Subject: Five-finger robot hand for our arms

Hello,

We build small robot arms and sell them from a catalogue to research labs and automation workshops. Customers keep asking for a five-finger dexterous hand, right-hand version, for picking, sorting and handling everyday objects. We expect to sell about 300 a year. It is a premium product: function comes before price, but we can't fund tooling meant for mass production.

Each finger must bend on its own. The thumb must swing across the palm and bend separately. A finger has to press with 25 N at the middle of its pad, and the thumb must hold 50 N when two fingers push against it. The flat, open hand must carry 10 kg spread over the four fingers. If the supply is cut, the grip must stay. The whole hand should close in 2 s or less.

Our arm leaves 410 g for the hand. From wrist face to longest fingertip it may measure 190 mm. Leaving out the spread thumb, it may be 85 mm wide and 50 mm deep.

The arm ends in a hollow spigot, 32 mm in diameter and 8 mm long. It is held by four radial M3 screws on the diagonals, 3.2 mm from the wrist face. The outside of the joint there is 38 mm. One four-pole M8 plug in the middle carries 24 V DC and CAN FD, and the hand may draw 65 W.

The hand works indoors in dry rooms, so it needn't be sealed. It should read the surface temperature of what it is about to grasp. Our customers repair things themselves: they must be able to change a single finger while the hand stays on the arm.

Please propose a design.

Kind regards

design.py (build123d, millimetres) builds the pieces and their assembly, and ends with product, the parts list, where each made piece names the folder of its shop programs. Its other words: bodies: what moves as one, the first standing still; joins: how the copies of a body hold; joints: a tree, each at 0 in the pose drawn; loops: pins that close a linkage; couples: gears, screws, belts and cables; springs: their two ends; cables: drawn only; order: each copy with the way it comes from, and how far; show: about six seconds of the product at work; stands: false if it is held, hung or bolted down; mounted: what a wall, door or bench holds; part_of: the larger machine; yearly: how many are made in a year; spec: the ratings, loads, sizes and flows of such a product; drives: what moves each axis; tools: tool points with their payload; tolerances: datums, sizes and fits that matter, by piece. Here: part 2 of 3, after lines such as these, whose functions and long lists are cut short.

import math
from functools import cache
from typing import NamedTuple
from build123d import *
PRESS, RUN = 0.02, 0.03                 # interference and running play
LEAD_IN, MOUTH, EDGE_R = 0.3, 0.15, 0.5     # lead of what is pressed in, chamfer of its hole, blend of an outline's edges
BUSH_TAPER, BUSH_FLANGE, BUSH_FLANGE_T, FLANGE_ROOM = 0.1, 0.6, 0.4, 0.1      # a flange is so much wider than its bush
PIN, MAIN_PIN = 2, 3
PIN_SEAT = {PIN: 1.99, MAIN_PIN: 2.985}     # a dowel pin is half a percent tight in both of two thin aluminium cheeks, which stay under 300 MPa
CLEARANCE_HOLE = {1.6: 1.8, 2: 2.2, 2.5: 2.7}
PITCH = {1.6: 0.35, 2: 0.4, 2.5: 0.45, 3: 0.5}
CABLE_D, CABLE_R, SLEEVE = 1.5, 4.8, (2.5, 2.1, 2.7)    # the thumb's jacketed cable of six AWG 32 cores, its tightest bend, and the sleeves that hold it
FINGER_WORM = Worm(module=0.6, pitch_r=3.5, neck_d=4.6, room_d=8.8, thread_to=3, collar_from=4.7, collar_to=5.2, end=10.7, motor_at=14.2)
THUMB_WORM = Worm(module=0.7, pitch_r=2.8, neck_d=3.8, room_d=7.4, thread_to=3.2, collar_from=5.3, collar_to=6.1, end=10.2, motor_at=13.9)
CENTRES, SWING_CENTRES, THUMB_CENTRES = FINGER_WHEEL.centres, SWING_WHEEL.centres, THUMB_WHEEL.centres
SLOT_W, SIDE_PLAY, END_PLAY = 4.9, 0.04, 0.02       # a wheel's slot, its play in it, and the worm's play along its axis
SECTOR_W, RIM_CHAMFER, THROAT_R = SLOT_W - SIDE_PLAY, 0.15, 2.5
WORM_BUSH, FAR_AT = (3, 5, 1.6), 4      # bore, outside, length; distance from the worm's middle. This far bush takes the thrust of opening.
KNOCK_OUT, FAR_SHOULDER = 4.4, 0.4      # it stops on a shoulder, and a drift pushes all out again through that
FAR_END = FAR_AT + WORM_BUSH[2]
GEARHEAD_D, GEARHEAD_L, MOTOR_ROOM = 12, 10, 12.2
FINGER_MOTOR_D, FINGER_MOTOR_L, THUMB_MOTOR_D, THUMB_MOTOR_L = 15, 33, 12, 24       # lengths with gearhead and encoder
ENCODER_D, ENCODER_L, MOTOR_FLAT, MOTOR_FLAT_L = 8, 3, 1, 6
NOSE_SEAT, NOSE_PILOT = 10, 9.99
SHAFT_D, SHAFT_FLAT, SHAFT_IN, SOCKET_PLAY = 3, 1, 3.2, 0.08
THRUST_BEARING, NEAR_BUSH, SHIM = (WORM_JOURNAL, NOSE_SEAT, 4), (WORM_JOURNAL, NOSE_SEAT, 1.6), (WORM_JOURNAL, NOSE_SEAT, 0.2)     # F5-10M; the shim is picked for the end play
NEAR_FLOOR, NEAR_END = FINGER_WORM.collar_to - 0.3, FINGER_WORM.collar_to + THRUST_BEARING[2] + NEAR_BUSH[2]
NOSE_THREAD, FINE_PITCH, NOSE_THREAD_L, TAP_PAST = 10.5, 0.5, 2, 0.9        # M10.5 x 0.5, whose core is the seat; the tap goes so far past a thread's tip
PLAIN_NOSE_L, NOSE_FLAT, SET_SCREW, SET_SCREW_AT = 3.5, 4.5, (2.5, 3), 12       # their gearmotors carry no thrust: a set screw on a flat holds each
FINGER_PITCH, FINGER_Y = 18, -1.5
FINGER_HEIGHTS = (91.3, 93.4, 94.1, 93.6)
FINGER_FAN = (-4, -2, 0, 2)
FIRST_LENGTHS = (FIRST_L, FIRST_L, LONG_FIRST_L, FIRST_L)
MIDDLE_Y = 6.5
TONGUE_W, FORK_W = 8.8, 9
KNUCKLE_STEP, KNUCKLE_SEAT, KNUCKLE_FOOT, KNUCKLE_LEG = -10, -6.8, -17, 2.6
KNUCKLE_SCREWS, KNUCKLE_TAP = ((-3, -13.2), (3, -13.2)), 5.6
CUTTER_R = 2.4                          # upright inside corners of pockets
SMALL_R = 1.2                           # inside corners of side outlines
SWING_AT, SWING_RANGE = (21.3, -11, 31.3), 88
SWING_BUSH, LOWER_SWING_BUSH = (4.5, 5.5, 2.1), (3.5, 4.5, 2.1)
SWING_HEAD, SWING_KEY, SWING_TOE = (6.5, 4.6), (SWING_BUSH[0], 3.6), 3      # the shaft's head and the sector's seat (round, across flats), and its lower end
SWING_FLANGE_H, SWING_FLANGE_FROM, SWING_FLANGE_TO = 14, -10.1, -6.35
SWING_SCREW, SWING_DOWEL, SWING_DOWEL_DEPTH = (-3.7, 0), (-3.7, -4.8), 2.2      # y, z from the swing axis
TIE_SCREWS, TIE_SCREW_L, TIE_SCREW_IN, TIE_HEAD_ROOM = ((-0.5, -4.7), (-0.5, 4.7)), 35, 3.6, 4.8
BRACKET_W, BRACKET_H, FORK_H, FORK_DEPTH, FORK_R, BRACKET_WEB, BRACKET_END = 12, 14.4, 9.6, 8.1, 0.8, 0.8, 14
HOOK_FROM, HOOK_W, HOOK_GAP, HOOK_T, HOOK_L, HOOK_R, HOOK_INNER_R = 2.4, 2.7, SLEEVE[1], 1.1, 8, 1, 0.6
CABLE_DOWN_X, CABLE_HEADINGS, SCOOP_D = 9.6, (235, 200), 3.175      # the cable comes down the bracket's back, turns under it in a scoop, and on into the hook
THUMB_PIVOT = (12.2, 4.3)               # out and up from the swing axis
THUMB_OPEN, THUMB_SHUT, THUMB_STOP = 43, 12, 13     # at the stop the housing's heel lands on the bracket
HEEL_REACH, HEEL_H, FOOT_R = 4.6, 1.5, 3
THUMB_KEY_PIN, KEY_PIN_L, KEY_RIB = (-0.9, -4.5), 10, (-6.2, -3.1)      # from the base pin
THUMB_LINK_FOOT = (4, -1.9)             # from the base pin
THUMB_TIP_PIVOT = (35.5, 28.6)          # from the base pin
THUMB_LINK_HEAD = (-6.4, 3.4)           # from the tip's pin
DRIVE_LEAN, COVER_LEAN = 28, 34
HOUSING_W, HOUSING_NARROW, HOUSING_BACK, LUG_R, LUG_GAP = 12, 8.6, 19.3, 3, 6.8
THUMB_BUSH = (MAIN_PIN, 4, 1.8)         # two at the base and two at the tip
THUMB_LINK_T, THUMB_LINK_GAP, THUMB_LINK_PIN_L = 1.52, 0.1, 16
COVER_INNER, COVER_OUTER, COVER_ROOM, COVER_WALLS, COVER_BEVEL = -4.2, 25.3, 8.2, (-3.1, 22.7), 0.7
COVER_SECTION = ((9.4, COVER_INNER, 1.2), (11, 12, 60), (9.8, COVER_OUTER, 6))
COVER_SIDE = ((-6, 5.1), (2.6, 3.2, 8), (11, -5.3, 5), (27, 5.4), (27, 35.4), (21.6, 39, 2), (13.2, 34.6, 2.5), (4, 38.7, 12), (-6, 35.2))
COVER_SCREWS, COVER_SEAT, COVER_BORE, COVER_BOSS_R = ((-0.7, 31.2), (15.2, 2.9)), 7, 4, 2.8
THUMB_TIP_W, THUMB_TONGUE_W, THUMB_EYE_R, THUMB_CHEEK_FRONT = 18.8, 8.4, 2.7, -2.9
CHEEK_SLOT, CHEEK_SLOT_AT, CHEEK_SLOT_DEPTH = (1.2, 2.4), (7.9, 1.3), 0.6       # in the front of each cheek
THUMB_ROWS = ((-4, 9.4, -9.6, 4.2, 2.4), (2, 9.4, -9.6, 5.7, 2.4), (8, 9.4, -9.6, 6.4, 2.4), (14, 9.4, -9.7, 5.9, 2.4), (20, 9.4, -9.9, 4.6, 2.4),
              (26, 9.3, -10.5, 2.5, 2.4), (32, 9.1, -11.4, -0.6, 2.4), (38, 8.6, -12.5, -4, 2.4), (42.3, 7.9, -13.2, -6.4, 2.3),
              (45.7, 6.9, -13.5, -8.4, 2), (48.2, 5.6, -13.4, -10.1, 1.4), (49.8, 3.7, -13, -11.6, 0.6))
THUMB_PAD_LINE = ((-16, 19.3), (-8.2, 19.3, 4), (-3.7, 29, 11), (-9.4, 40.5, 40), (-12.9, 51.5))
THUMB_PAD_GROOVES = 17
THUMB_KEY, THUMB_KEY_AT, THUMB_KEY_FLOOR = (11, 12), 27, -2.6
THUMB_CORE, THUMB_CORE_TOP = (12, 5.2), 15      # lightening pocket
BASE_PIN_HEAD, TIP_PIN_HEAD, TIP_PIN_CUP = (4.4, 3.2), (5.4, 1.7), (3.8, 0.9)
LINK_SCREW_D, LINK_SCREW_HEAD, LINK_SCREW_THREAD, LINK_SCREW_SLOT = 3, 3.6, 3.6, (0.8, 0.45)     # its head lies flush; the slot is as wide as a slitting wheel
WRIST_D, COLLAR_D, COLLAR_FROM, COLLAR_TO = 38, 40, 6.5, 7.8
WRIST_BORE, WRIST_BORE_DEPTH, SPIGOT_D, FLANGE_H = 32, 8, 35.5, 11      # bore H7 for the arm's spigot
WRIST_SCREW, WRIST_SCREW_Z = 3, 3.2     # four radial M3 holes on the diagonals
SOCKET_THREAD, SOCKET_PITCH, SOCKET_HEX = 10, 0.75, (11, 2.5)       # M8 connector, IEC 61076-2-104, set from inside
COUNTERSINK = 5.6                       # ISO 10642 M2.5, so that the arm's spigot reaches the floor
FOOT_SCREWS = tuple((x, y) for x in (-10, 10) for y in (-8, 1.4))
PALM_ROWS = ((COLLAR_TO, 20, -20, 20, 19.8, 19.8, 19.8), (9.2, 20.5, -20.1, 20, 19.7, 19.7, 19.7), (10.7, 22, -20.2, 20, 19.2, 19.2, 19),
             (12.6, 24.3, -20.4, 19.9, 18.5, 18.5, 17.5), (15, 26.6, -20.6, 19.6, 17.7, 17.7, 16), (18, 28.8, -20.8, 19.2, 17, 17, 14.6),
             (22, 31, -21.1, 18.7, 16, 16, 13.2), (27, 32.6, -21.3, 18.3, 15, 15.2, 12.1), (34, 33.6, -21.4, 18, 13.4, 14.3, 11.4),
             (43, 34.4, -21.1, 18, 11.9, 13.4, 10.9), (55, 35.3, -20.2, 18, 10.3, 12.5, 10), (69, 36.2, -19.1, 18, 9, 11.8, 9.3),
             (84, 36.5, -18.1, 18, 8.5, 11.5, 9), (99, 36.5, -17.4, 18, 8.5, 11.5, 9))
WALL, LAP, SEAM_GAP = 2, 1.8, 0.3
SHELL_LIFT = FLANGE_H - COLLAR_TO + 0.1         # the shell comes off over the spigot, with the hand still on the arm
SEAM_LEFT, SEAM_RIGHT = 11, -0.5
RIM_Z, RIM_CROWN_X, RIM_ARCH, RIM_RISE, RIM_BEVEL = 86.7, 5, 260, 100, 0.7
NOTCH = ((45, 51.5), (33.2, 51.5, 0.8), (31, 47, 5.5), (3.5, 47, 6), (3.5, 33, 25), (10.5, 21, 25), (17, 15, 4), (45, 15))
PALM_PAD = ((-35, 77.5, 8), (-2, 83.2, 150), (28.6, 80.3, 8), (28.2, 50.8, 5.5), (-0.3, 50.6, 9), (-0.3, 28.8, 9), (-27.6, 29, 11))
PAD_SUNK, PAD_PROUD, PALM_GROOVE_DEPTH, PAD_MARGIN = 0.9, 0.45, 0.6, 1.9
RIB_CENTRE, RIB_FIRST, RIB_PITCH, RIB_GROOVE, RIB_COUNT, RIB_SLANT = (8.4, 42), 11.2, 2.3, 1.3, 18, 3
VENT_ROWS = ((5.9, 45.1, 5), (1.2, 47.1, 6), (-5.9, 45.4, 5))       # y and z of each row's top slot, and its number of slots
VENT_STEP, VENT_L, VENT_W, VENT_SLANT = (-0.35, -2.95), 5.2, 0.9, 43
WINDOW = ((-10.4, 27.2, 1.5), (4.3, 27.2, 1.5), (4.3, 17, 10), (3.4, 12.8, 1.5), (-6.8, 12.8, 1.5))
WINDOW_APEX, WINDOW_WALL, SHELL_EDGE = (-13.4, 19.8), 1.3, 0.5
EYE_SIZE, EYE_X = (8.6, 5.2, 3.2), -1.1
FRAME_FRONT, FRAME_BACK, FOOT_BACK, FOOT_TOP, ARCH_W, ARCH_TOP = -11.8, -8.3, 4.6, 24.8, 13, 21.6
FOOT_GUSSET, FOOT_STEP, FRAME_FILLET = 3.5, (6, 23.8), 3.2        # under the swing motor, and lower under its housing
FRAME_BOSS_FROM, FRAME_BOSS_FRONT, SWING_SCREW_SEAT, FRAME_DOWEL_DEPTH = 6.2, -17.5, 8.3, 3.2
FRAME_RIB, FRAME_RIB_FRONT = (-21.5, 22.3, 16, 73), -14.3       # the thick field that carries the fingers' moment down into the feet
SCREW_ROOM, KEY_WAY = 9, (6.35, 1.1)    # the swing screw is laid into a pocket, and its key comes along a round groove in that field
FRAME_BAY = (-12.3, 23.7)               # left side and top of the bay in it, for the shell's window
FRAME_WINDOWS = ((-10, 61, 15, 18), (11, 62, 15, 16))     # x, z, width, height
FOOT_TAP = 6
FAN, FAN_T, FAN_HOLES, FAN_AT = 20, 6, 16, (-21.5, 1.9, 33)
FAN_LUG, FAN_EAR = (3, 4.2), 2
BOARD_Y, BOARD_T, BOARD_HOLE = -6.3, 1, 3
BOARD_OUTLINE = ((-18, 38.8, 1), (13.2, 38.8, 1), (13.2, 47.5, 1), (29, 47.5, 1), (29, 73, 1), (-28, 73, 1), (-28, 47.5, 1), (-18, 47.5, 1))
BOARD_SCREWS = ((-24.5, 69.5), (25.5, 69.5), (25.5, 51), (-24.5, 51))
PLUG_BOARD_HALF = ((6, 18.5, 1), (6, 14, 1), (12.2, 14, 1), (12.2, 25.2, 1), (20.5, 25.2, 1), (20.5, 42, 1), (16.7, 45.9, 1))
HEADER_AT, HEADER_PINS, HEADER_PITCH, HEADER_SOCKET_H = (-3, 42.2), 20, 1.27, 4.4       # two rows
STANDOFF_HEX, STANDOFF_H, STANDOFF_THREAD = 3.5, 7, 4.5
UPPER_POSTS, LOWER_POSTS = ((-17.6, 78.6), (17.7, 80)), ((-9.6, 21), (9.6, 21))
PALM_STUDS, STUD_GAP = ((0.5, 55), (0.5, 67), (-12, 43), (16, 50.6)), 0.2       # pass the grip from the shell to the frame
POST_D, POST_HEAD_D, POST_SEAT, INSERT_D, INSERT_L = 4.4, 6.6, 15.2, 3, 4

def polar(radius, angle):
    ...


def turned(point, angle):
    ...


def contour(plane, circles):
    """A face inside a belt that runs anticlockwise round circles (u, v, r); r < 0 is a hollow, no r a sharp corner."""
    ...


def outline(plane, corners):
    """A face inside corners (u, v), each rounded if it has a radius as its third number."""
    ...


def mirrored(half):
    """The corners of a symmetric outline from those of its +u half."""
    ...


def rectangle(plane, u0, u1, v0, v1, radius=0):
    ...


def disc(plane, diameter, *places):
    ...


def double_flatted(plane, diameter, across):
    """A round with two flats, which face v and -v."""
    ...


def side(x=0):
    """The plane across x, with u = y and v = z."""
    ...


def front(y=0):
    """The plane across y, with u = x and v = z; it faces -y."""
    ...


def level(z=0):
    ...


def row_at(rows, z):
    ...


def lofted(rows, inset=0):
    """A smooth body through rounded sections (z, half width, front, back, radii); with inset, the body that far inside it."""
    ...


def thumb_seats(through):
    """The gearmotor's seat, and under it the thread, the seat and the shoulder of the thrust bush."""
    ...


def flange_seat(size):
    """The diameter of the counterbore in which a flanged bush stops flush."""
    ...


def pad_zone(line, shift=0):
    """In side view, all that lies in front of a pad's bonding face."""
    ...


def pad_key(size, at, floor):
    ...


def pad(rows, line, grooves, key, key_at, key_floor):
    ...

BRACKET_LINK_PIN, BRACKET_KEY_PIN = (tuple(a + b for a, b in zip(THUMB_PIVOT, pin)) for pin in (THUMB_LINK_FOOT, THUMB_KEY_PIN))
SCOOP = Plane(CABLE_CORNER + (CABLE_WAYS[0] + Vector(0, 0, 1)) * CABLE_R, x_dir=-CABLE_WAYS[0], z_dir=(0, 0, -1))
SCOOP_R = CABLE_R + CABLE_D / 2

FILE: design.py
def make_swing_bracket():
    half, top, rib = BRACKET_W / 2, BRACKET_H / 2, [THUMB_PIVOT[1] + z for z in KEY_RIB]
    with BuildPart() as bracket:
        extrude(contour(front(), [(-half, -top), (BRACKET_END, -top), (BRACKET_END + 1.6, -1.2, -1.6), (*BRACKET_LINK_PIN, 1.9), (*THUMB_PIVOT, top - THUMB_PIVOT[1]), (-half, top)]), half, both=True)
        extrude(contour(level(), [(0, 0, half), (20, -half), (20, half)]), BRACKET_H, both=True, mode=Mode.INTERSECT)
        extrude(rectangle(front(), -12, FORK_DEPTH, -FORK_H / 2, FORK_H / 2, FORK_R), BRACKET_W, both=True, mode=Mode.SUBTRACT)
        extrude(outline(side(FORK_DEPTH + BRACKET_WEB), mirrored([(FORK_W / 2, -BRACKET_H), (FORK_W / 2, rib[0]), (SLOT_W / 2, rib[0]), (SLOT_W / 2, rib[1]), (FORK_W / 2, rib[1]), (FORK_W / 2, BRACKET_H)])),
                BRACKET_W, dir=(1, 0, 0), mode=Mode.SUBTRACT)
        # the hook that guides the thumb's cable
        extrude(outline(side(HOOK_FROM), [(-half, -top), (-half, -top - HOOK_GAP - HOOK_T, HOOK_R), (HOOK_L - half, -top - HOOK_GAP - HOOK_T), (HOOK_L - half, -top - HOOK_GAP),
                                          (HOOK_T - half, -top - HOOK_GAP, HOOK_INNER_R), (HOOK_T - half, -top, HOOK_INNER_R), (HOOK_T + 1 - half, -top), (HOOK_T + 1 - half, 1 - top), (-half, 1 - top)]), HOOK_W, dir=(1, 0, 0))
        revolve(disc(SCOOP, SCOOP_D, (SCOOP_R, 0)), Axis(SCOOP.origin, -SCOOP.y_dir), 90, mode=Mode.SUBTRACT)
        extrude(double_flatted(level(), *(size - PRESS for size in SWING_HEAD)), top, dir=(0, 0, 1), mode=Mode.SUBTRACT)
        extrude(disc(level(), SWING_TOE - PRESS), -top, mode=Mode.SUBTRACT)
        extrude(disc(front(), PIN_SEAT[MAIN_PIN], THUMB_PIVOT), half, both=True, mode=Mode.SUBTRACT)
        extrude(disc(front(), PIN_SEAT[PIN], BRACKET_LINK_PIN), half, both=True, mode=Mode.SUBTRACT)
        extrude(disc(front(half), PIN, BRACKET_KEY_PIN), KEY_PIN_L + 0.5, mode=Mode.SUBTRACT)
    return bracket.part


SWING_SEAT = (-SECTOR_W / 2, SLOT_W / 2 + 0.1)
SWING_SHAFT_PROFILE = ((SWING_TOE / 2 - MOUTH, -BRACKET_H / 2), (SWING_TOE / 2, LEAD_IN - BRACKET_H / 2), (SWING_TOE / 2, -FORK_H / 2), (LOWER_SWING_BUSH[0] / 2, -FORK_H / 2),
                       (LOWER_SWING_BUSH[0] / 2, SWING_SEAT[0]), (SWING_BUSH[0] / 2 - LEAD_IN, SWING_SEAT[0]), (SWING_BUSH[0] / 2, SWING_SEAT[0] + LEAD_IN), (SWING_BUSH[0] / 2, FORK_H / 2),
                       (SWING_HEAD[0] / 2 - LEAD_IN, FORK_H / 2), (SWING_HEAD[0] / 2, FORK_H / 2 + LEAD_IN), (SWING_HEAD[0] / 2, BRACKET_H / 2))


def make_swing_shaft():
    """It goes in from above, down to its shoulder on the lower arm, which a feeler holds off the block meanwhile. Both journals are round; only its head and the sector's seat have flats."""
    with BuildPart() as shaft:
        revolve(outline(front(), [(0, -BRACKET_H / 2), *SWING_SHAFT_PROFILE, (0, BRACKET_H / 2)]), Axis.Z)
        extrude(double_flatted(level(), 2 * SWING_HEAD[0], SWING_HEAD[1]), BRACKET_H, both=True, mode=Mode.INTERSECT)
        for way in (1, -1):
            extrude(rectangle(front(way * SWING_KEY[1] / 2), -SWING_KEY[0], SWING_KEY[0], *SWING_SEAT), SWING_KEY[0], dir=(0, way, 0), mode=Mode.SUBTRACT)
    return shaft.part


# ---------------------------------------------------------------- thumb; housing and covers have their origin on the base pin, z along their lean
HOUSING_LUG = turned(THUMB_TIP_PIVOT, DRIVE_LEAN)
HOUSING_SCREWS = tuple(turned(screw, DRIVE_LEAN - COVER_LEAN) for screw in COVER_SCREWS)
HOUSING_CEILING, HOUSING_SEAT_END, HOUSING_SLOT, LUG_ROOT = 6, 4.7, (5.4, 8.5), 38.3      # the slot's back and top
WHEEL_NOTCH_TOP, FAR_BOSS_FRONT, MOTOR_WINDOW = 7.8, 7.3, (6.8, 13.8)
NECK_WAIST, NECK_R, NECK_BACK, NECK_BLEND = (1.5, 3), 3, 2.8, 1.6       # each foot's neck is hollowed for the links' pin, widens above it and blends into the body
# The cable leaves the gearmotor through a pocket and runs down a groove in the housing's back side, clear of the link and shut by a rib of the cover.
LEAD_POCKET, LEAD_POCKET_FLOOR = (4.4, 8, 31, 38.2), -2        # y and z
LANE_TOP, LANE_LEAN, LANE_W = (5.35, 33), 13.5, 1.6
LANE_RIB_L, LANE_RIB_W, LANE_L, LANE_SLEEVE = 16, 3, 22.5, 24.7     # along the lane


def on_lane(distance):
    return Vector(*LANE_TOP) - Vector(*polar(distance, 90 - LANE_LEAN))


def lane(plane, length, width):
    with BuildSketch(plane) as strip:
        SlotCenterPoint(on_lane(length / 2), on_lane(length - width / 2), width)
    return strip.sketch


def make_thumb_housing():
    half, end, land = HOUSING_W / 2, -FAR_END - FAR_SHOULDER, BRACKET_H / 2 - THUMB_PIVOT[1]
    (near, far), face = MOTOR_WINDOW, THUMB_WORM.motor_at
    heel = [(*turned(corner[:2], DRIVE_LEAN - THUMB_STOP), *corner[2:]) for corner in (
        (-0.6, land + 2.2), (0.5 - HEEL_REACH, land + HEEL_H - 0.5, 0.5), (-HEEL_REACH, land), (-3.25, land - FORK_R, -FORK_R))]
    with BuildPart() as housing:
        extrude(outline(side(), [(-2.2, 4.1), NECK_WAIST, (NECK_BACK, WHEEL_NOTCH_TOP, SMALL_R), (4.4, WHEEL_NOTCH_TOP, SMALL_R), (7, HOUSING_SEAT_END), (far, HOUSING_SEAT_END, SMALL_R), (far, -FAR_AT, SMALL_R),
                                 (FAR_BOSS_FRONT, -FAR_AT), (FAR_BOSS_FRONT, end, 0.8), (13.4, end, 1), (HOUSING_BACK, -2, 3), (HOUSING_BACK, 25, 20), (22, 39.6, 2.5), (HOUSING_LUG[0] + 2.6, HOUSING_LUG[1] + 1.3),
                                 (HOUSING_LUG[0] - LUG_R, HOUSING_LUG[1]), (far, 36, 6), (far, face, 1.6), (near, face, 1.6), (near, 40.4, 0.6), (1.6, 39.3, 0.8)]), half, both=True)
        extrude(contour(side(), [(0, 0, FOOT_R), NECK_WAIST, (-1.8, 5.4), *heel]), half, both=True)       # the foot
        for corner, radius in ((NECK_WAIST, NECK_R), (heel[0], SMALL_R)):
            fillet(housing.edges().filter_by(Axis.X).sort_by_distance((0, *corner))[0], radius)
        extrude(disc(side(), 2 * LUG_R, HOUSING_LUG), half, both=True)
        for way in (1, -1):     # the foot passes between the bracket's cheeks
            extrude(rectangle(side(way * HOUSING_NARROW / 2), -8, 12.6, -12, 0), half, dir=(way, 0, 0), mode=Mode.SUBTRACT)
            extrude(rectangle(front(4), way * HOUSING_NARROW / 2, way * HOUSING_W, -12, HOUSING_CEILING, NECK_BLEND), 12, dir=(0, -1, 0), mode=Mode.SUBTRACT)
            for width, place in ((HOUSING_NARROW, (0, 0)), (HOUSING_W, HOUSING_LUG)):
                extrude(disc(side(way * width / 2), flange_seat(THUMB_BUSH), place), -way * BUSH_FLANGE_T, mode=Mode.SUBTRACT)
        extrude(rectangle(level(HOUSING_SLOT[1]), -SLOT_W / 2, SLOT_W / 2, -10, HOUSING_SLOT[0], CUTTER_R), 13, dir=(0, 0, -1), mode=Mode.SUBTRACT)
        extrude(disc(level(face), MOTOR_ROOM, (0, THUMB_CENTRES)), 35, mode=Mode.SUBTRACT)
        revolve(outline(front(THUMB_CENTRES), [(r, -along) for r, along in thumb_seats(1 - end)]), Axis((0, THUMB_CENTRES, 0), (0, 0, 1)), mode=Mode.SUBTRACT)
        extrude(disc(front(HOUSING_BACK), SET_SCREW[0], (0, SET_SCREW_AT)), HOUSING_BACK - THUMB_CENTRES, mode=Mode.SUBTRACT)
        extrude(rectangle(side(), THUMB_CENTRES, 24, LUG_ROOT, 48), LUG_GAP / 2, both=True, mode=Mode.SUBTRACT)
        extrude(rectangle(side(LEAD_POCKET_FLOOR), *LEAD_POCKET, SMALL_R), half, dir=(-1, 0, 0), mode=Mode.SUBTRACT)
        extrude(lane(side(-half), LANE_L, LANE_W), LANE_W, dir=(1, 0, 0), mode=Mode.SUBTRACT)
        extrude(disc(side(), THUMB_BUSH[1], (0, 0), HOUSING_LUG), half, both=True, mode=Mode.SUBTRACT)
        extrude(disc(side(), 2, *HOUSING_SCREWS), half, both=True, mode=Mode.SUBTRACT)
    return housing.part


def thumb_cover(way):
    """The deep cover toward the palm's side (1) or the flat one behind (-1)."""
    (y1, z1), (y2, z2) = COVER_SCREWS
    with BuildPart() as cover:
        extrude(outline(level(-8), mirrored(COVER_SECTION)), 50, dir=(0, 0, 1))
        extrude(outline(side(), COVER_SIDE), 12, both=True, mode=Mode.INTERSECT)
        chamfer(cover.edges().filter_by(Axis.Z, reverse=True), COVER_BEVEL)
        split(bisect_by=side(-COVER_ROOM), keep=Keep.TOP if way > 0 else Keep.BOTTOM)
        if way > 0:
            extrude(rectangle(side(), *COVER_WALLS, -10, 45), COVER_ROOM, both=True, mode=Mode.SUBTRACT)
            extrude(contour(side(HOUSING_W / 2), [(COVER_WALLS[0] + CUTTER_R, z1 - 5.3, -CUTTER_R), (y1, z1, COVER_BOSS_R), (y1, z1 + COVER_BOSS_R + CUTTER_R + 0.01, -CUTTER_R),
                                                  (COVER_WALLS[0] + 0.15, z1 + 4.3), (COVER_WALLS[0] - 0.3, z1 + 4.3), (COVER_WALLS[0] - 0.3, z1 - 6), (COVER_WALLS[0], z1 - 6)]), COVER_ROOM - HOUSING_W / 2 + 0.2, dir=(1, 0, 0))
        else:
            extrude(disc(side(-HOUSING_W / 2), 2 * COVER_BOSS_R, (y1, z1)), HOUSING_W / 2 - COVER_ROOM)
            extrude(lane(Plane(Rot(COVER_LEAN - DRIVE_LEAN, 0, 0) * side(-COVER_ROOM).location), LANE_RIB_L, LANE_RIB_W), COVER_ROOM - HOUSING_W / 2, dir=(1, 0, 0))
            extrude(rectangle(side(-HOUSING_W / 2), COVER_INNER, COVER_WALLS[0] + 0.05, 0, 40), COVER_ROOM - HOUSING_W / 2, dir=(-1, 0, 0), mode=Mode.SUBTRACT)
        extrude(disc(side(way * HOUSING_W / 2), 2 * COVER_BOSS_R, (y2, z2)), way * (COVER_ROOM - HOUSING_W / 2))
        extrude(disc(side(), CLEARANCE_HOLE[2], *COVER_SCREWS), way * 12, mode=Mode.SUBTRACT)
        extrude(disc(side(way * COVER_SEAT), COVER_BORE, *COVER_SCREWS), way * 5, mode=Mode.SUBTRACT)
    return cover.part


def make_thumb_cover():
    return thumb_cover(1)


def make_thumb_back_cover():
    return thumb_cover(-1)


THUMB_LINK_TOP = tuple(c + d - b for c, d, b in zip(THUMB_TIP_PIVOT, THUMB_LINK_HEAD, THUMB_LINK_FOOT))
THUMB_LINK_L = math.hypot(*THUMB_LINK_TOP)
THUMB_LINK_RISE = math.degrees(math.atan2(THUMB_LINK_TOP[1], THUMB_LINK_TOP[0]))


def make_thumb_link():
    with BuildPart() as link:
        extrude(contour(level(), [(0, 0, 1.9), (3.4, -4.5, -3), (THUMB_LINK_L - 5, -4.5, -3), (THUMB_LINK_L, 0, THUMB_EYE_R), (THUMB_LINK_L + 3.4, 4.2, 0.6),
                                  (THUMB_LINK_L - 2.6, 4.4, 1.2), (THUMB_LINK_L - 7.2, 4.5, -3), (3.4, 4.5, -3)]), THUMB_LINK_T, dir=(0, 0, 1))
        extrude(disc(level(), PIN + RUN), THUMB_LINK_T, mode=Mode.SUBTRACT)
        with Locations(Pos(THUMB_LINK_L, 0, THUMB_LINK_T), Pos(THUMB_LINK_L, 0, 0) * Rot(180, 0, 0)):       # sunk on both faces, so that it serves on either side
            CounterSinkHole(LINK_SCREW_D / 2, LINK_SCREW_HEAD / 2, THUMB_LINK_T, 90)
    return link.part


THUMB_FORK_TOP, THUMB_FORK_FRONT = LUG_R + 0.4, -LUG_R - 1.55


def make_thumb_tip():
    half, fork = THUMB_TIP_W / 2, HOUSING_W / 2 + 0.1
    with BuildPart() as tip:
        add(lofted(THUMB_ROWS))
        extrude(pad_zone(THUMB_PAD_LINE), THUMB_TIP_W, both=True, mode=Mode.SUBTRACT)
        extrude(pad_key(THUMB_KEY, THUMB_KEY_AT, THUMB_KEY_FLOOR), THUMB_TIP_W, dir=(0, -1, 0), mode=Mode.SUBTRACT)
        extrude(contour(side(), [(0, 0, 2.9), (2, 0.6, 2.9), (9, 8), (9, 55), (-16, 55), (-16, 9), (-10.4, 9), (*THUMB_LINK_HEAD, THUMB_EYE_R), (-4.2, -0.7, -SMALL_R)]),
                THUMB_TIP_W, both=True, mode=Mode.INTERSECT)
        for way in (1, -1):     # room for the links on both sides of the tongue
            extrude(outline(side(way * THUMB_TONGUE_W / 2), [(THUMB_CHEEK_FRONT, -6), (THUMB_CHEEK_FRONT, 9, 5), (-10, 13.2), (-14, 13.2), (-14, -6)]), half, dir=(way, 0, 0), mode=Mode.SUBTRACT)
        with BuildSketch(front(THUMB_CHEEK_FRONT + CHEEK_SLOT_DEPTH)):
            with Locations(*((way * CHEEK_SLOT_AT[0], CHEEK_SLOT_AT[1]) for way in (1, -1))):
                SlotOverall(*CHEEK_SLOT[::-1], rotation=90)
        extrude(amount=2 * CHEEK_SLOT_DEPTH, mode=Mode.SUBTRACT)
        extrude(rectangle(level(THUMB_FORK_TOP), -fork, fork, THUMB_FORK_FRONT, 12, 1.6), 9, dir=(0, 0, -1), mode=Mode.SUBTRACT)
        extrude(rectangle(level(THUMB_CORE_TOP), -THUMB_CORE[0] / 2, THUMB_CORE[0] / 2, -1.6, THUMB_CORE[1] - 1.6, CUTTER_R), 13, dir=(0, 0, -1), mode=Mode.SUBTRACT)
        extrude(disc(side(), MAIN_PIN - PRESS), THUMB_TIP_W, both=True, mode=Mode.SUBTRACT)
        extrude(disc(side(), 2, THUMB_LINK_HEAD), half, both=True, mode=Mode.SUBTRACT)
    return tip.part


def make_thumb_pad():
    return pad(THUMB_ROWS, THUMB_PAD_LINE, THUMB_PAD_GROOVES, THUMB_KEY, THUMB_KEY_AT, THUMB_KEY_FLOOR)


def pin_profile(head, length, diameter):
    """Half section of a headed pin; the head stands on z = 0 and the shank points to -z."""
    r, high, shank = head[0] / 2, head[1], diameter / 2
    return [(0, high), (r - LEAD_IN, high), (r, high - LEAD_IN), (r, 0), (shank, 0), (shank, LEAD_IN - length), (shank - LEAD_IN, -length), (0, -length)]


BASE_PIN_PROFILE = pin_profile(BASE_PIN_HEAD, BRACKET_W, MAIN_PIN)
TIP_PIN_PROFILE = pin_profile(TIP_PIN_HEAD, THUMB_TIP_W, MAIN_PIN)
TIP_PIN_HOLE = (1.5, 3)
LINK_SHOULDER = HOUSING_W / 2 + 2 * THUMB_LINK_GAP + THUMB_LINK_T - THUMB_TONGUE_W / 2


def make_thumb_base_pin():
    with BuildPart() as pin:
        revolve(outline(front(), BASE_PIN_PROFILE), Axis.Z)
    return pin.part


def make_thumb_tip_pin():
    with BuildPart() as pin:
        revolve(outline(front(), TIP_PIN_PROFILE), Axis.Z)
        extrude(disc(level(TIP_PIN_HEAD[1]), TIP_PIN_CUP[0]), -TIP_PIN_CUP[1], mode=Mode.SUBTRACT)
        extrude(disc(level(TIP_PIN_HEAD[1]), TIP_PIN_HOLE[0]), -TIP_PIN_HOLE[1], mode=Mode.SUBTRACT)
    return pin.part


LINK_SCREW_RELIEF = (1.5, 0.8)
LINK_JOURNAL_R = (LINK_SCREW_D - RUN) / 2
LINK_SCREW_PROFILE = ((0, 0), (LINK_SCREW_HEAD / 2, 0), (LINK_JOURNAL_R, LINK_JOURNAL_R - LINK_SCREW_HEAD / 2), (LINK_JOURNAL_R, -LINK_SHOULDER), (LINK_SCREW_RELIEF[0] / 2, -LINK_SHOULDER),
                      (LINK_SCREW_RELIEF[0] / 2, -LINK_SHOULDER - LINK_SCREW_RELIEF[1]), (1, -LINK_SHOULDER - LINK_SCREW_RELIEF[1]),
                      (1, 0.25 - LINK_SHOULDER - LINK_SCREW_THREAD), (0.75, -LINK_SHOULDER - LINK_SCREW_THREAD), (0, -LINK_SHOULDER - LINK_SCREW_THREAD))


def make_link_screw():
    with BuildPart() as screw:
        revolve(outline(front(), LINK_SCREW_PROFILE), Axis.Z)
        extrude(rectangle(level(), -3, 3, -LINK_SCREW_SLOT[0] / 2, LINK_SCREW_SLOT[0] / 2), LINK_SCREW_SLOT[1], dir=(0, 0, -1), mode=Mode.SUBTRACT)
    return screw.part


# ---------------------------------------------------------------- palm and wrist, drawn in their places
FINGERS = [Pos((k - 1.5) * FINGER_PITCH, FINGER_Y, z) * Rot(0, fan, 0) for k, (z, fan) in enumerate(zip(FINGER_HEIGHTS, FINGER_FAN))]
FLANGE_PROFILE = ((WRIST_BORE / 2, WRIST_BORE_DEPTH), (WRIST_BORE / 2, 0.5), (WRIST_BORE / 2 + 0.5, 0), (WRIST_D / 2 - 0.5, 0), (WRIST_D / 2, 0.5), (WRIST_D / 2, COLLAR_FROM),
                  (COLLAR_D / 2, COLLAR_FROM), (COLLAR_D / 2, COLLAR_TO), (SPIGOT_D / 2, COLLAR_TO), (SPIGOT_D / 2, FLANGE_H - 0.5), (SPIGOT_D / 2 - 0.5, FLANGE_H),
                  (SOCKET_THREAD / 2, FLANGE_H), (SOCKET_THREAD / 2, WRIST_BORE_DEPTH))


def at(place, x=0, y=0, z=0):
    return tuple(round(v, 3) for v in (place * Pos(x, y, z)).position)


def make_wrist_flange():
    with BuildPart() as flange:
        revolve(outline(front(), FLANGE_PROFILE), Axis.Z)
        for angle in (45, 135):
            extrude(disc(Plane((0, 0, WRIST_SCREW_Z), z_dir=(*polar(1, angle), 0)), WRIST_SCREW), WRIST_D, both=True, mode=Mode.SUBTRACT)
        with Locations(*(Pos(x, y, WRIST_BORE_DEPTH) * Rot(180, 0, 0) for x, y in FOOT_SCREWS)):
            CounterSinkHole(CLEARANCE_HOLE[2.5] / 2, COUNTERSINK / 2, FLANGE_H, 90)
    return flange.part


FRAME_SCREWS = tuple(at(finger, x, 0, z)[::2] for finger in FINGERS for x, z in KNUCKLE_SCREWS)
FRAME_EDGE = SWING_AT[0] + SWING_FLANGE_FROM
FRAME_SWING_SCREW, FRAME_SWING_DOWEL = ((SWING_AT[1] + y, SWING_AT[2] + z) for y, z in (SWING_SCREW, SWING_DOWEL))
FRAME_TIES, TIE_SEAT = tuple((SWING_AT[1] + y, SWING_AT[2] + z) for y, z in TIE_SCREWS), FRAME_EDGE + TIE_SCREW_IN - TIE_SCREW_L
FAN_SCREWS = tuple((FAN_AT[1] - FAN_HOLES / 2, FAN_AT[2] + way * FAN_HOLES / 2) for way in (-1, 1))

def make_palm_frame():
    lands = [at(finger, x, 0, KNUCKLE_STEP)[::2] for finger in FINGERS[::-1] for x in (6.6, -6.6)]      # one under each knuckle
    lands[0], lands[-1] = (at(FINGERS[k], x, 0, KNUCKLE_STEP)[::2] for k, x in ((3, 5.6), (0, -5.6)))
    foot, low, high = ARCH_W / 2 + 7, SWING_AT[2] - SWING_FLANGE_H / 2, SWING_AT[2] + SWING_FLANGE_H / 2
    (left, right, bottom, top), (bay_left, bay_top), (step_x, step_z), thick = FRAME_RIB, FRAME_BAY, FOOT_STEP, FRAME_FRONT - FRAME_RIB_FRONT
    edge = [(-foot, FLANGE_H), (-ARCH_W / 2, FLANGE_H), (-ARCH_W / 2, ARCH_TOP, 3.2), (ARCH_W / 2, ARCH_TOP, 3.2), (ARCH_W / 2, FLANGE_H), (foot, FLANGE_H), (foot, 20, 2),
            (FRAME_EDGE, step_z - 0.5, 3.2), (FRAME_EDGE, high + 0.5), (9.2, 41, 3.2), (9.2, 48, 3.2), (29.5, 48, 3), *lands, (-28.5, 47.8, 3), (FAN_AT[0], 47.8, 1.3), (FAN_AT[0], 22, 3), (-foot, 15, 3.2)]
    with BuildPart() as frame:
        extrude(rectangle(front(FRAME_BACK), -40, 40, 0, 90), FRAME_BACK - FRAME_FRONT, dir=(0, -1, 0))
        # the feet, joined over the arch and run out into the plate by a gusset
        extrude(outline(side(-foot), [(FRAME_FRONT, 0), (FOOT_BACK, 0), (FOOT_BACK, FOOT_TOP), (FRAME_BACK + FOOT_GUSSET, FOOT_TOP, FRAME_FILLET),
                                      (FRAME_BACK, FOOT_TOP + FOOT_GUSSET, FRAME_FILLET), (FRAME_BACK, high), (FRAME_FRONT, high)]), 2 * foot, dir=(1, 0, 0))
        extrude(outline(front(FRAME_BACK), [(step_x, step_z, CUTTER_R), (20, step_z), (20, high), (step_x, high)]), 15, dir=(0, 1, 0), mode=Mode.SUBTRACT)
        extrude(rectangle(front(FRAME_FRONT), FRAME_BOSS_FROM, 20, low, high), FRAME_FRONT - FRAME_BOSS_FRONT, dir=(0, -1, 0))
        with BuildPart():
            extrude(outline(front(FRAME_FRONT), [(left, bottom), (right, bottom), (right, top, 2), (left, top, 2)]), thick, dir=(0, -1, 0))
            extrude(outline(side(bay_left), [(FRAME_FRONT, 0), (FRAME_FRONT, bay_top, FRAME_FILLET), (FRAME_RIB_FRONT - 1, bay_top + thick + 1), (FRAME_RIB_FRONT - 1, 0)]),
                    FRAME_BOSS_FROM - bay_left, dir=(1, 0, 0), mode=Mode.SUBTRACT)
        for _, z in FAN_SCREWS:
            extrude(rectangle(front(FRAME_BACK), -30, FAN_AT[0] + FAN_LUG[0], z - 2, z + 1.8), FAN_LUG[1], dir=(0, 1, 0))
        extrude(outline(front(), edge), 20, both=True, mode=Mode.INTERSECT)
        for x, z, w, h in FRAME_WINDOWS:
            extrude(rectangle(front(), x - w / 2, x + w / 2, z - h / 2, z + h / 2, 4), 20, both=True, mode=Mode.SUBTRACT)
        extrude(rectangle(front(FRAME_SWING_SCREW[0] + 2.5), SWING_SCREW_SEAT - SCREW_ROOM, SWING_SCREW_SEAT, FRAME_SWING_SCREW[1] - 2.9, FRAME_SWING_SCREW[1] + 2.9, 0.8), 8, dir=(0, -1, 0), mode=Mode.SUBTRACT)
        extrude(disc(side(SWING_SCREW_SEAT - SCREW_ROOM / 2), KEY_WAY[0], (FRAME_RIB_FRONT + KEY_WAY[1] - KEY_WAY[0] / 2, FRAME_SWING_SCREW[1])), -30, mode=Mode.SUBTRACT)
        extrude(disc(side(FRAME_EDGE), CLEARANCE_HOLE[2.5], FRAME_SWING_SCREW), SWING_SCREW_SEAT - FRAME_EDGE, mode=Mode.SUBTRACT)
        extrude(disc(side(FRAME_EDGE), CLEARANCE_HOLE[2.5], *FRAME_TIES), -TIE_SCREW_L, mode=Mode.SUBTRACT)
        extrude(disc(side(TIE_SEAT), TIE_HEAD_ROOM, *FRAME_TIES), -5, mode=Mode.SUBTRACT)
        extrude(disc(side(FRAME_EDGE), PIN, FRAME_SWING_DOWEL), -FRAME_DOWEL_DEPTH, mode=Mode.SUBTRACT)
        extrude(disc(side(FAN_AT[0]), 1.6, *FAN_SCREWS), FAN_LUG[0], mode=Mode.SUBTRACT)
        extrude(disc(front(), CLEARANCE_HOLE[2], *FRAME_SCREWS, *UPPER_POSTS, *BOARD_SCREWS), 20, mode=Mode.SUBTRACT)
        extrude(disc(front(FOOT_BACK), 2, *LOWER_POSTS), FOOT_TAP + 0.4, mode=Mode.SUBTRACT)
        extrude(disc(front(FOOT_BACK), 2 - PITCH[2], *LOWER_POSTS), FOOT_TAP + 1.4, mode=Mode.SUBTRACT)
        extrude(disc(level(FLANGE_H), 2.5, *FOOT_SCREWS), FOOT_TAP, mode=Mode.SUBTRACT)
        extrude(disc(level(FLANGE_H), 2.5 - PITCH[2.5], *FOOT_SCREWS), FOOT_TAP + 1, mode=Mode.SUBTRACT)
    return frame.part


def rim_cutter():
    """All above the rim, which is arched across the palm, rises toward the back and is bevelled outward."""
    _, half, y0, y1, *_ = PALM_ROWS[-2]
    rings = []
    for inset in (-2.5, WALL + 2.5):
        ring = rectangle(level(), inset - half, half - inset, y0 + inset, y1 - inset, 9 - inset).face().outer_wire()
        corners = [edge.position_at(t) for edge in ring.order_edges() for t in (0, 1 / 3, 2 / 3)]
        points = [(p.X, p.Y, RIM_Z - (p.X - RIM_CROWN_X) ** 2 / RIM_ARCH + (math.hypot(max(p.Y + 12, 0), 20) - 20) * 50 / RIM_RISE + inset * RIM_BEVEL) for p in corners]
        steps = [0] if not rings else steps
        while len(steps) <= len(points):
            steps.append(steps[-1] + (corners[len(steps) % len(points)] - corners[len(steps) - 1]).length)
        rings.append(Edge.make_spline(points, periodic=True, parameters=steps))
    return Solid.extrude(Face.make_surface_from_curves(*rings), (0, 0, 25))


def palm_wall(outside):
    with BuildPart() as wall:
        add(outside)
        add(lofted(PALM_ROWS, WALL), mode=Mode.SUBTRACT)
        extrude(disc(level(), SPIGOT_D + 2 * SEAM_GAP), FLANGE_H + 2, mode=Mode.SUBTRACT)
        add(rim_cutter(), mode=Mode.SUBTRACT)
    return wall.part


def back_zone(shift):
    """In plan, all behind the seam."""
    return outline(level(), [(-45, SEAM_LEFT + shift), (8 + shift, SEAM_LEFT + shift), (8 + shift, SEAM_RIGHT + shift), (45, SEAM_RIGHT + shift), (45, 25), (-45, 25)])


def laps(grow):
    """The back cover's two tongues, which lie inside the shell."""
    with BuildPart() as tongues:
        extrude(rectangle(side(-20), SEAM_LEFT - LAP - grow, SEAM_LEFT + 1, 34 - grow, 78 + grow), 20, dir=(-1, 0, 0))
        extrude(rectangle(side(20), SEAM_RIGHT - LAP - grow, SEAM_RIGHT + 1, 54 - grow, 78 + grow), 20, dir=(1, 0, 0))
        add(lofted(PALM_ROWS, WALL / 2 + 0.1 - grow), mode=Mode.INTERSECT)
    return tongues.part


def palm_pad_face(grow):
    with BuildSketch(front(-10)) as face:
        add(outline(level(), PALM_PAD))
        offset(amount=grow)
    return face.sketch


EYE = Pos(EYE_X, *WINDOW_APEX) * Rot(45, 0, 0) * Pos(0, -0.3 - EYE_SIZE[1] / 2, 0)


def window(grow):
    """The wedge-shaped recess from which the infrared sensor looks at what is grasped."""
    y, z = WINDOW_APEX
    with BuildSketch(front(y + grow)) as mouth:
        add(outline(level(), WINDOW))
        offset(amount=grow)
    with BuildPart() as wedge:
        extrude(mouth.sketch, 12, dir=(0, -1, 0))
        apex = y + grow * math.sqrt(2)
        extrude(outline(side(), [(apex, z), (apex - 14, z + 13.2), (apex - 14, z - 14)]), 20, both=True, mode=Mode.INTERSECT)
    return wedge.part


def palm_outside():
    """With the thumb's notch and the window, whose edges are blended."""
    with BuildPart() as body:
        add(lofted(PALM_ROWS))
        extrude(outline(front(5), NOTCH), 35, dir=(0, -1, 0), mode=Mode.SUBTRACT)
        add(window(0), mode=Mode.SUBTRACT)
        skin = {edge for face in body.faces().filter_by(GeomType.BSPLINE) for edge in face.edges()}
        cuts = [face for face in body.faces().filter_by(GeomType.BSPLINE, reverse=True) if FLANGE_H < face.center().Z < RIM_Z and face.center().Y < 0]
        fillet([edge for face in cuts for edge in face.edges() if edge in skin], SHELL_EDGE)
    return body.part


def make_palm_shell():
    eye_w, eye_h = (size / 2 + 0.2 for size in EYE_SIZE[:2])
    screw_x, screw_z = FRAME_SCREWS[-1]
    with BuildPart() as recess:
        extrude(palm_pad_face(0.1), 15, dir=(0, -1, 0))
        add(lofted(PALM_ROWS, PAD_SUNK), mode=Mode.SUBTRACT)
    with BuildPart() as inside:
        add(window(WINDOW_WALL))
        extrude(disc(front(FRAME_FRONT), 2 * INSERT_D, *UPPER_POSTS), 8)
        extrude(disc(front(FRAME_RIB_FRONT - STUD_GAP), POST_D, *PALM_STUDS), 8)
        add(lofted(PALM_ROWS, WALL - 0.5), mode=Mode.INTERSECT)
    with BuildSketch(side(-28)) as vents:
        with Locations(*((y + k * VENT_STEP[0], z + k * VENT_STEP[1]) for y, z, count in VENT_ROWS for k in range(count))):
            SlotOverall(VENT_L, VENT_W, rotation=VENT_SLANT)
    with BuildPart() as shell:
        add(palm_wall(palm_outside()))
        extrude(back_zone(0), 120, dir=(0, 0, 1), mode=Mode.SUBTRACT)
        add(laps(SEAM_GAP), mode=Mode.SUBTRACT)
        add(inside.part)
        add(recess.part, mode=Mode.SUBTRACT)
        add(window(0), mode=Mode.SUBTRACT)
        extrude(rectangle(Plane(EYE).offset(0.1), -eye_w, eye_w, -eye_h, eye_h), 5, dir=-Plane(EYE).z_dir, mode=Mode.SUBTRACT)
        extrude(vents.sketch, -12, mode=Mode.SUBTRACT)
        extrude(disc(front(FRAME_FRONT), INSERT_D, *UPPER_POSTS), INSERT_L + 0.4, mode=Mode.SUBTRACT)
        # room for the fan and for the outermost screw's head as the shell is lifted
        extrude(rectangle(front(FAN_AT[1]), FAN_AT[0] - FAN_T - SEAM_GAP, FAN_AT[0], FAN_AT[2] - FAN / 2 - SHELL_LIFT - SEAM_GAP, FAN_AT[2] - 4), FAN / 2 + 2, both=True, mode=Mode.SUBTRACT)
        extrude(rectangle(front(FRAME_FRONT + 2), screw_x - 2.2, screw_x + 2.2, screw_z - SHELL_LIFT - 2.2, screw_z + 2.2, 2), 4 + SEAM_GAP, mode=Mode.SUBTRACT)
    return shell.part


def make_back_cover():
    with BuildPart() as posts:
        extrude(disc(front(FRAME_BACK), POST_D, *UPPER_POSTS), -30)
        extrude(disc(front(FOOT_BACK + BOARD_T + STANDOFF_H), POST_D, *LOWER_POSTS), -10)
        extrude(disc(front(POST_SEAT - 1.5), POST_HEAD_D, *UPPER_POSTS, *LOWER_POSTS), -8)
        add(lofted(PALM_ROWS, WALL - 0.5), mode=Mode.INTERSECT)
    with BuildPart() as behind:
        extrude(back_zone(SEAM_GAP), 120, dir=(0, 0, 1))
        add(laps(0))
    with BuildPart() as cover:
        add(palm_wall(lofted(PALM_ROWS)))
        add(behind.part, mode=Mode.INTERSECT)
        add(posts.part)
        extrude(disc(front(), CLEARANCE_HOLE[2] + 0.1, *UPPER_POSTS, *LOWER_POSTS), 25, both=True, mode=Mode.SUBTRACT)
        extrude(disc(front(POST_SEAT), 4.3, *UPPER_POSTS, *LOWER_POSTS), -8, mode=Mode.SUBTRACT)
        # room for the index finger's motor, wherever its thread stops
        room, can = FINGER_MOTOR_D / 2 + SEAM_GAP, Plane(FINGERS[3] * Pos(0, CENTRES, -FINGER_WORM.motor_at - GEARHEAD_L))
        extrude(contour(can, [(0, 0, room), (0, -FINGER_MOTOR_D, room)]), FINGER_MOTOR_L - GEARHEAD_L, dir=-can.z_dir, mode=Mode.SUBTRACT)
    return cover.part


def on_palm_pad(point, depth):
    """The point that lies that far behind the pad's face."""
    _, half, y0, _, left, right, _ = row_at(PALM_ROWS, point.Z)
    radius = left if point.X < 0 else right
    return Vector(point.X, y0 + radius - math.sqrt((radius + PAD_PROUD - depth) ** 2 - max(abs(point.X) - half + radius, 0) ** 2), point.Z)


def palm_groove(radius):
    """One of the nested vee grooves that run down the palm and turn toward the thumb."""
    x, z = RIB_CENTRE
    edge, down = polar(radius, 180 + RIB_SLANT), polar(20, RIB_SLANT - 90)
    loop = contour(front(-10), [(x + 30, z + radius), (x, z, radius), (x + edge[0] + down[0], z + edge[1] + down[1]), (x + 30, z - 25)])
    field, runs = palm_pad_face(-PAD_MARGIN).face(), []
    for path in Wire.combine([run for line in loop.edges() for run in line.intersect(field) or []]):
        count, sections = math.ceil(path.length / 2.5) + 2, []
        for k in range(count + 1):
            point, across = path.position_at(k / count), path.tangent_at(k / count).cross(Vector(0, 1, 0)) * 0.75 * RIB_GROOVE
            sections.append(Wire.make_polygon([on_palm_pad(point, PALM_GROOVE_DEPTH), *(on_palm_pad(point + across * way, -PALM_GROOVE_DEPTH / 2) for way in (1, -1))]))
        runs.append(Solid.make_loft(sections))
    return runs


def palm_pad_crown():
    """The pad before its back is hollowed to the shell."""
    with BuildPart() as crown:
        extrude(palm_pad_face(0), 15, dir=(0, -1, 0))
        add(lofted(PALM_ROWS, -PAD_PROUD), mode=Mode.INTERSECT)
        add([run for k in range(RIB_COUNT) for run in palm_groove(RIB_FIRST + k * RIB_PITCH)], mode=Mode.SUBTRACT)
    return crown.part


def make_palm_pad():
    with BuildPart() as rubber:
        add(palm_pad_crown())
        add(lofted(PALM_ROWS, PAD_SUNK), mode=Mode.SUBTRACT)
    return rubber.part


# ---------------------------------------------------------------- boards
BOARD, PLUG_BOARD = (Location(Plane((0, y, 0), x_dir=(-1, 0, 0), z_dir=(0, 1, 0))) for y in (BOARD_Y, FOOT_BACK))      # their parts face the back cover


def make_main_board():
    with BuildPart() as board:
        extrude(outline(level(), [(-x, z, r) for x, z, r in BOARD_OUTLINE]), BOARD_T, dir=(0, 0, 1))
        extrude(disc(level(), BOARD_HOLE, *((-x, z) for x, z in BOARD_SCREWS)), BOARD_T, mode=Mode.SUBTRACT)
    return board.part


def make_plug_board():
    """The leads from wrist and infrared sensor come through the notch in its lower edge, those of the thumb's two motors through its open corners."""
    with BuildPart() as board:
        extrude(outline(level(), mirrored(PLUG_BOARD_HALF)), BOARD_T, dir=(0, 0, 1))
        extrude(disc(level(), CLEARANCE_HOLE[2], *LOWER_POSTS), BOARD_T, mode=Mode.SUBTRACT)
    return board.part


# ---------------------------------------------------------------- bought parts
def revolved(profile):
    with BuildPart() as part:
        revolve(outline(front(), profile), Axis.Z)
    return part.part


def dowel(d, length):
    """ISO 2338 or ISO 8734 pin."""
    return revolved([(0, 0), (0.45 * d, 0), (d / 2, 0.17 * d), (d / 2, length - 0.17 * d), (0.45 * d, length), (0, length)])


def spring_pin(d, length):
    """ISO 8748, as its hole closes it; free, it is 0.15 thicker."""
    r, lead = (d + PRESS) / 2, 0.15 * d
    return revolved([(d / 4, 0), (0.45 * d, 0), (r, lead), (r, length - lead), (0.45 * d, length), (d / 4, length)])


def ring(bore, outside, width):
    return revolved([(bore / 2, 0), (outside / 2, 0), (outside / 2, width), (bore / 2, width)])


def thrust_washers(bore, outside, height):
    """The shaft washer, which stands on z = 0, and the housing washer with cage and balls; each is 0.1 clear of what the other sits on."""
    washer, inner, outer = 0.3 * height, bore / 2 + 0.1, outside / 2 - 0.1
    return ring(bore, 2 * outer, washer), revolved([(inner + 0.4, washer), (outer - 0.4, washer), (outer - 0.4, height - washer), (outside / 2, height - washer),
                                                    (outside / 2, height), (inner, height), (inner, height - washer), (inner + 0.4, height - washer)])


def cap_screw(d, length):
    """ISO 4762."""
    head, key = {1.6: (3, 1.5), 2: (3.8, 1.5), 2.5: (4.5, 2)}[d]
    with BuildPart() as screw:
        revolve(outline(front(), [(0, d), (0.46 * head, d), (head / 2, 0.9 * d), (head / 2, 0), (d / 2, 0), (d / 2, 0.12 * d - length), (0.38 * d, -length), (0, -length)]), Axis.Z)
        with BuildSketch(level(d)):
            RegularPolygon(key / 2, 6, major_radius=False)
        extrude(amount=-0.55 * d, mode=Mode.SUBTRACT)
    return screw.part


def countersunk_screw(d, length):
    """ISO 10642."""
    head = 2.24 * d
    with BuildPart() as screw:
        revolve(outline(front(), [(0, 0), (head / 2, 0), (d / 2, (d - head) / 2), (d / 2, 0.1 * d - length), (0.4 * d, -length), (0, -length)]), Axis.Z)
        with BuildSketch():
            RegularPolygon(0.3 * d, 6, major_radius=False)
        extrude(amount=-0.44 * d, mode=Mode.SUBTRACT)
    return screw.part


def set_screw(d, length):
    """ISO 4026, with a flat point."""
    with BuildPart() as screw:
        revolve(outline(front(), [(0, 0), (d / 2, 0), (d / 2, 0.12 * d - length), (0.38 * d, -length), (0, -length)]), Axis.Z)
        with BuildSketch():
            RegularPolygon(0.26 * d, 6, major_radius=False)
        extrude(amount=-0.4 * length, mode=Mode.SUBTRACT)
    return screw.part


def gearmotor_case(worm, d, length, nose_at):
    """Pilot, gearhead, motor and the encoder's cap; the origin is the worm's middle."""
    r, pilot, face = GEARHEAD_D / 2, NOSE_PILOT / 2, -worm.motor_at
    gears, end = face - GEARHEAD_L, face - length
    return revolved([(0, face - 2), (SHAFT_D / 2 + 0.02, face - 2), (SHAFT_D / 2 + 0.02, -nose_at), (pilot - MOUTH, -nose_at), (pilot, -nose_at - MOUTH), (pilot, face), (r, face), (r, gears),
                     (r - 0.2, gears - 0.2), (d / 2, gears - 0.5), (d / 2, end + ENCODER_L + 0.5), (d / 2 - 0.5, end + ENCODER_L), (ENCODER_D / 2, end + ENCODER_L), (ENCODER_D / 2, end), (0, end)])


def finger_gearmotor():
    """It has a thread behind its pilot, and two flats for a spanner. Its cores are led round the cap, wherever the thread stops."""
    d, end = FINGER_MOTOR_D, -FINGER_WORM.motor_at - FINGER_MOTOR_L
    with BuildPart() as case:
        add(gearmotor_case(FINGER_WORM, d, FINGER_MOTOR_L, NEAR_END + SHIM[2]))
        add(ring(NOSE_PILOT - 1, NOSE_THREAD, NOSE_THREAD_L).moved(Pos(0, 0, -FINGER_WORM.motor_at)))
        for way in (1, -1):
            extrude(rectangle(side(way * (d / 2 - MOTOR_FLAT)), -d, d, end, end + ENCODER_L + MOTOR_FLAT_L), d, dir=(way, 0, 0), mode=Mode.SUBTRACT)
    return case.part


def thumb_gearmotor():
    """Its pilot has a flat toward +y for the set screw."""
    with BuildPart() as case:
        add(gearmotor_case(THUMB_WORM, THUMB_MOTOR_D, THUMB_MOTOR_L, THUMB_WORM.motor_at - PLAIN_NOSE_L))
        extrude(rectangle(level(-THUMB_WORM.motor_at), -NOSE_SEAT, NOSE_SEAT, NOSE_FLAT, NOSE_SEAT), PLAIN_NOSE_L, dir=(0, 0, 1), mode=Mode.SUBTRACT)
    return case.part


def gearmotor_shaft(worm):
    r, root, tip = SHAFT_D / 2, -worm.motor_at - 2, SHAFT_IN - worm.end
    with BuildPart() as shaft:
        revolve(outline(front(), [(0, root), (r, root), (r, tip - LEAD_IN), (r - LEAD_IN, tip), (0, tip)]), Axis.Z)
        extrude(rectangle(level(tip), -SHAFT_D, SHAFT_D, -SHAFT_D, -SHAFT_FLAT), SHAFT_IN + 0.2, dir=(0, 0, -1), mode=Mode.SUBTRACT)
    return shaft.part


def fan():
    """Its mounting face is z = 0; the corners are recessed for the screws' heads."""
    corners = [(u * FAN_HOLES / 2, v * FAN_HOLES / 2) for u in (-1, 1) for v in (-1, 1)]
    with BuildPart() as part:
        extrude(rectangle(level(), -FAN / 2, FAN / 2, -FAN / 2, FAN / 2, 2), FAN_T, dir=(0, 0, 1))
        extrude(disc(level(), FAN - 2), FAN_T, mode=Mode.SUBTRACT)
        extrude(disc(level(FAN_EAR), 3.6, *corners), FAN_T, mode=Mode.SUBTRACT)
        extrude(disc(level(), CLEARANCE_HOLE[1.6], *corners), FAN_T, mode=Mode.SUBTRACT)
        extrude(disc(level(), 9.5), FAN_T - 0.5)
        with Locations((0, 0, 0.4)):
            Box(FAN - 1, 1, 0.8)
            Box(1, FAN - 1, 0.8)
        with Locations((0, 0, 3.3)), PolarLocations(6.4, 7):
            Box(4.2, 4.2, 0.4, rotation=(45, 0, 0))
    return part.part


def infrared_sensor():
    """Its hooded face is z = 0."""
    w, h, deep = EYE_SIZE
    with BuildPart() as sensor:
        extrude(rectangle(level(), -w / 2, w / 2, -h / 2, h / 2), deep, dir=(0, 0, -1))
        loft([rectangle(level(), 0.3 - w / 2, w / 2 - 0.3, 0.3 - h / 2, h / 2 - 0.3), rectangle(level(-1.3), -1.5, 1.5, -1, 1)], mode=Mode.SUBTRACT)
    return sensor.part


def wrist_socket():
    """M8 panel plug, four poles; z = 0 bears on the flange's inner face."""
    floor, mouth = WRIST_BORE_DEPTH - FLANGE_H, 0.5 - FLANGE_H
    with BuildPart() as socket:
        extrude(disc(level(mouth), 7.9), floor - mouth)
        extrude(disc(level(), SOCKET_THREAD), floor)
        with BuildSketch():
            RegularPolygon(SOCKET_HEX[0] / 2, 6, major_radius=False, rotation=30)
        extrude(amount=SOCKET_HEX[1])
        extrude(disc(level(mouth), 5.6), 5, mode=Mode.SUBTRACT)
        extrude(disc(level(mouth + 0.7), 1, (-1.7, 0.5), (1.7, 0.5), (-1.1, -1.45), (1.1, -1.45)), 4.5)
    return socket.part


def cable_sleeve():
    w, t, length = SLEEVE
    with BuildPart() as sleeve:
        extrude(rectangle(level(), -w / 2, w / 2, -t / 2, t / 2, 0.4), length / 2, both=True)
        extrude(disc(level(), CABLE_D), length, both=True, mode=Mode.SUBTRACT)
    return sleeve.part


def hex_standoff():
    """M2, male and female; z = 0 bears on the board."""
    with BuildPart() as post:
        with BuildSketch():
            RegularPolygon(STANDOFF_HEX / 2, 6, major_radius=False)
        extrude(amount=STANDOFF_H)
        extrude(disc(level(), 2), -STANDOFF_THREAD)
        extrude(disc(level(STANDOFF_H), 2), -STANDOFF_THREAD, mode=Mode.SUBTRACT)
    return post.part


def stacking_pair():
    half, high = HEADER_PINS * HEADER_PITCH / 2, FOOT_BACK - BOARD_Y - BOARD_T
    blade = rectangle(level(HEADER_SOCKET_H), 0.4 - half, half - 0.4, -0.85, 0.85)
    with BuildPart() as socket:
        extrude(rectangle(level(), -half, half, -1.5, 1.5), HEADER_SOCKET_H, dir=(0, 0, 1))
        extrude(blade, 3.2, dir=(0, 0, -1), mode=Mode.SUBTRACT)
    with BuildPart() as header:
        extrude(rectangle(level(HEADER_SOCKET_H), -half, half, -1.7, 1.7), high - HEADER_SOCKET_H, dir=(0, 0, 1))
        extrude(blade, 3, dir=(0, 0, -1))
    return socket.part, header.part


def standoff():
    """Solder-on spacer, tapped M2 through; its pilot stands on z = 0, in the board's hole."""
    return revolved([(1, 1.4), (1.4, 1.4), (1.4, 0), (2.175, 0), (2.175, FRAME_BACK - BOARD_Y), (1, FRAME_BACK - BOARD_Y)])


def board_socket(length, width, height, mated):
    """An upright, keyed socket with its plug in it; z = 0 is the board's top."""
    with BuildPart() as socket:
        extrude(rectangle(level(), -length / 2, length / 2, -width / 2, width / 2), height, dir=(0, 0, 1))
        extrude(rectangle(level(height), 0.5 - length / 2, length / 2 - 0.5, 0.2 - width / 2, width / 2 - 0.2), mated - height, dir=(0, 0, 1))
    return socket.part


# ---------------------------------------------------------------- places
def along_x(x, y=0, z=0, way=1):
    """For what is drawn about z and lies along x."""
    return Location(Plane((x, y, z), x_dir=(0, 1, 0), z_dir=(way, 0, 0)))


def along_y(x, y, z, way=1):
    return Location(Plane((x, y, z), x_dir=(1, 0, 0), z_dir=(0, way, 0)))


def toward(place, x=0, y=0, z=0):
    return tuple(round(v, 5) for v in (place * Pos(x, y, z)).position - place.position)


MIDDLES = [finger * Pos(0, MIDDLE_Y, length) for finger, length in zip(FINGERS, FIRST_LENGTHS)]
SWING = Pos(*SWING_AT)
THUMB = SWING * Pos(THUMB_PIVOT[0], 0, THUMB_PIVOT[1]) * Rot(0, 0, -90)
HOUSING, COVER, THUMB_TIP = THUMB * Rot(-DRIVE_LEAN, 0, 0), THUMB * Rot(-COVER_LEAN, 0, 0), THUMB * Pos(0, *THUMB_TIP_PIVOT)
SWING_DRIVE = SWING * Rot(0, 90, 0)
WORMS = [*(finger * Pos(0, CENTRES, 0) for finger in FINGERS), SWING_DRIVE * Pos(0, SWING_CENTRES, 0), HOUSING * Pos(0, THUMB_CENTRES, 0) * Rot(0, 180, 0)]
SECTORS = [drive * along_x(0) for drive in (*FINGERS, SWING_DRIVE, HOUSING)]
FAN_PLACE = along_x(*FAN_AT, -1)
SMALL_MOTORS = (WORMS[4] * Rot(0, 0, 90), WORMS[5])     # the swing motor's flat looks up, the thumb motor's outward
# The cable's four sleeves: in the hook, under the swing housing, on the bracket's back, and on the thumb housing; each has z along the cable, toward the palm
CABLE_BEND = CABLE_R * math.tan(math.radians(CABLE_HEADINGS[0] - CABLE_HEADINGS[1]) / 2)
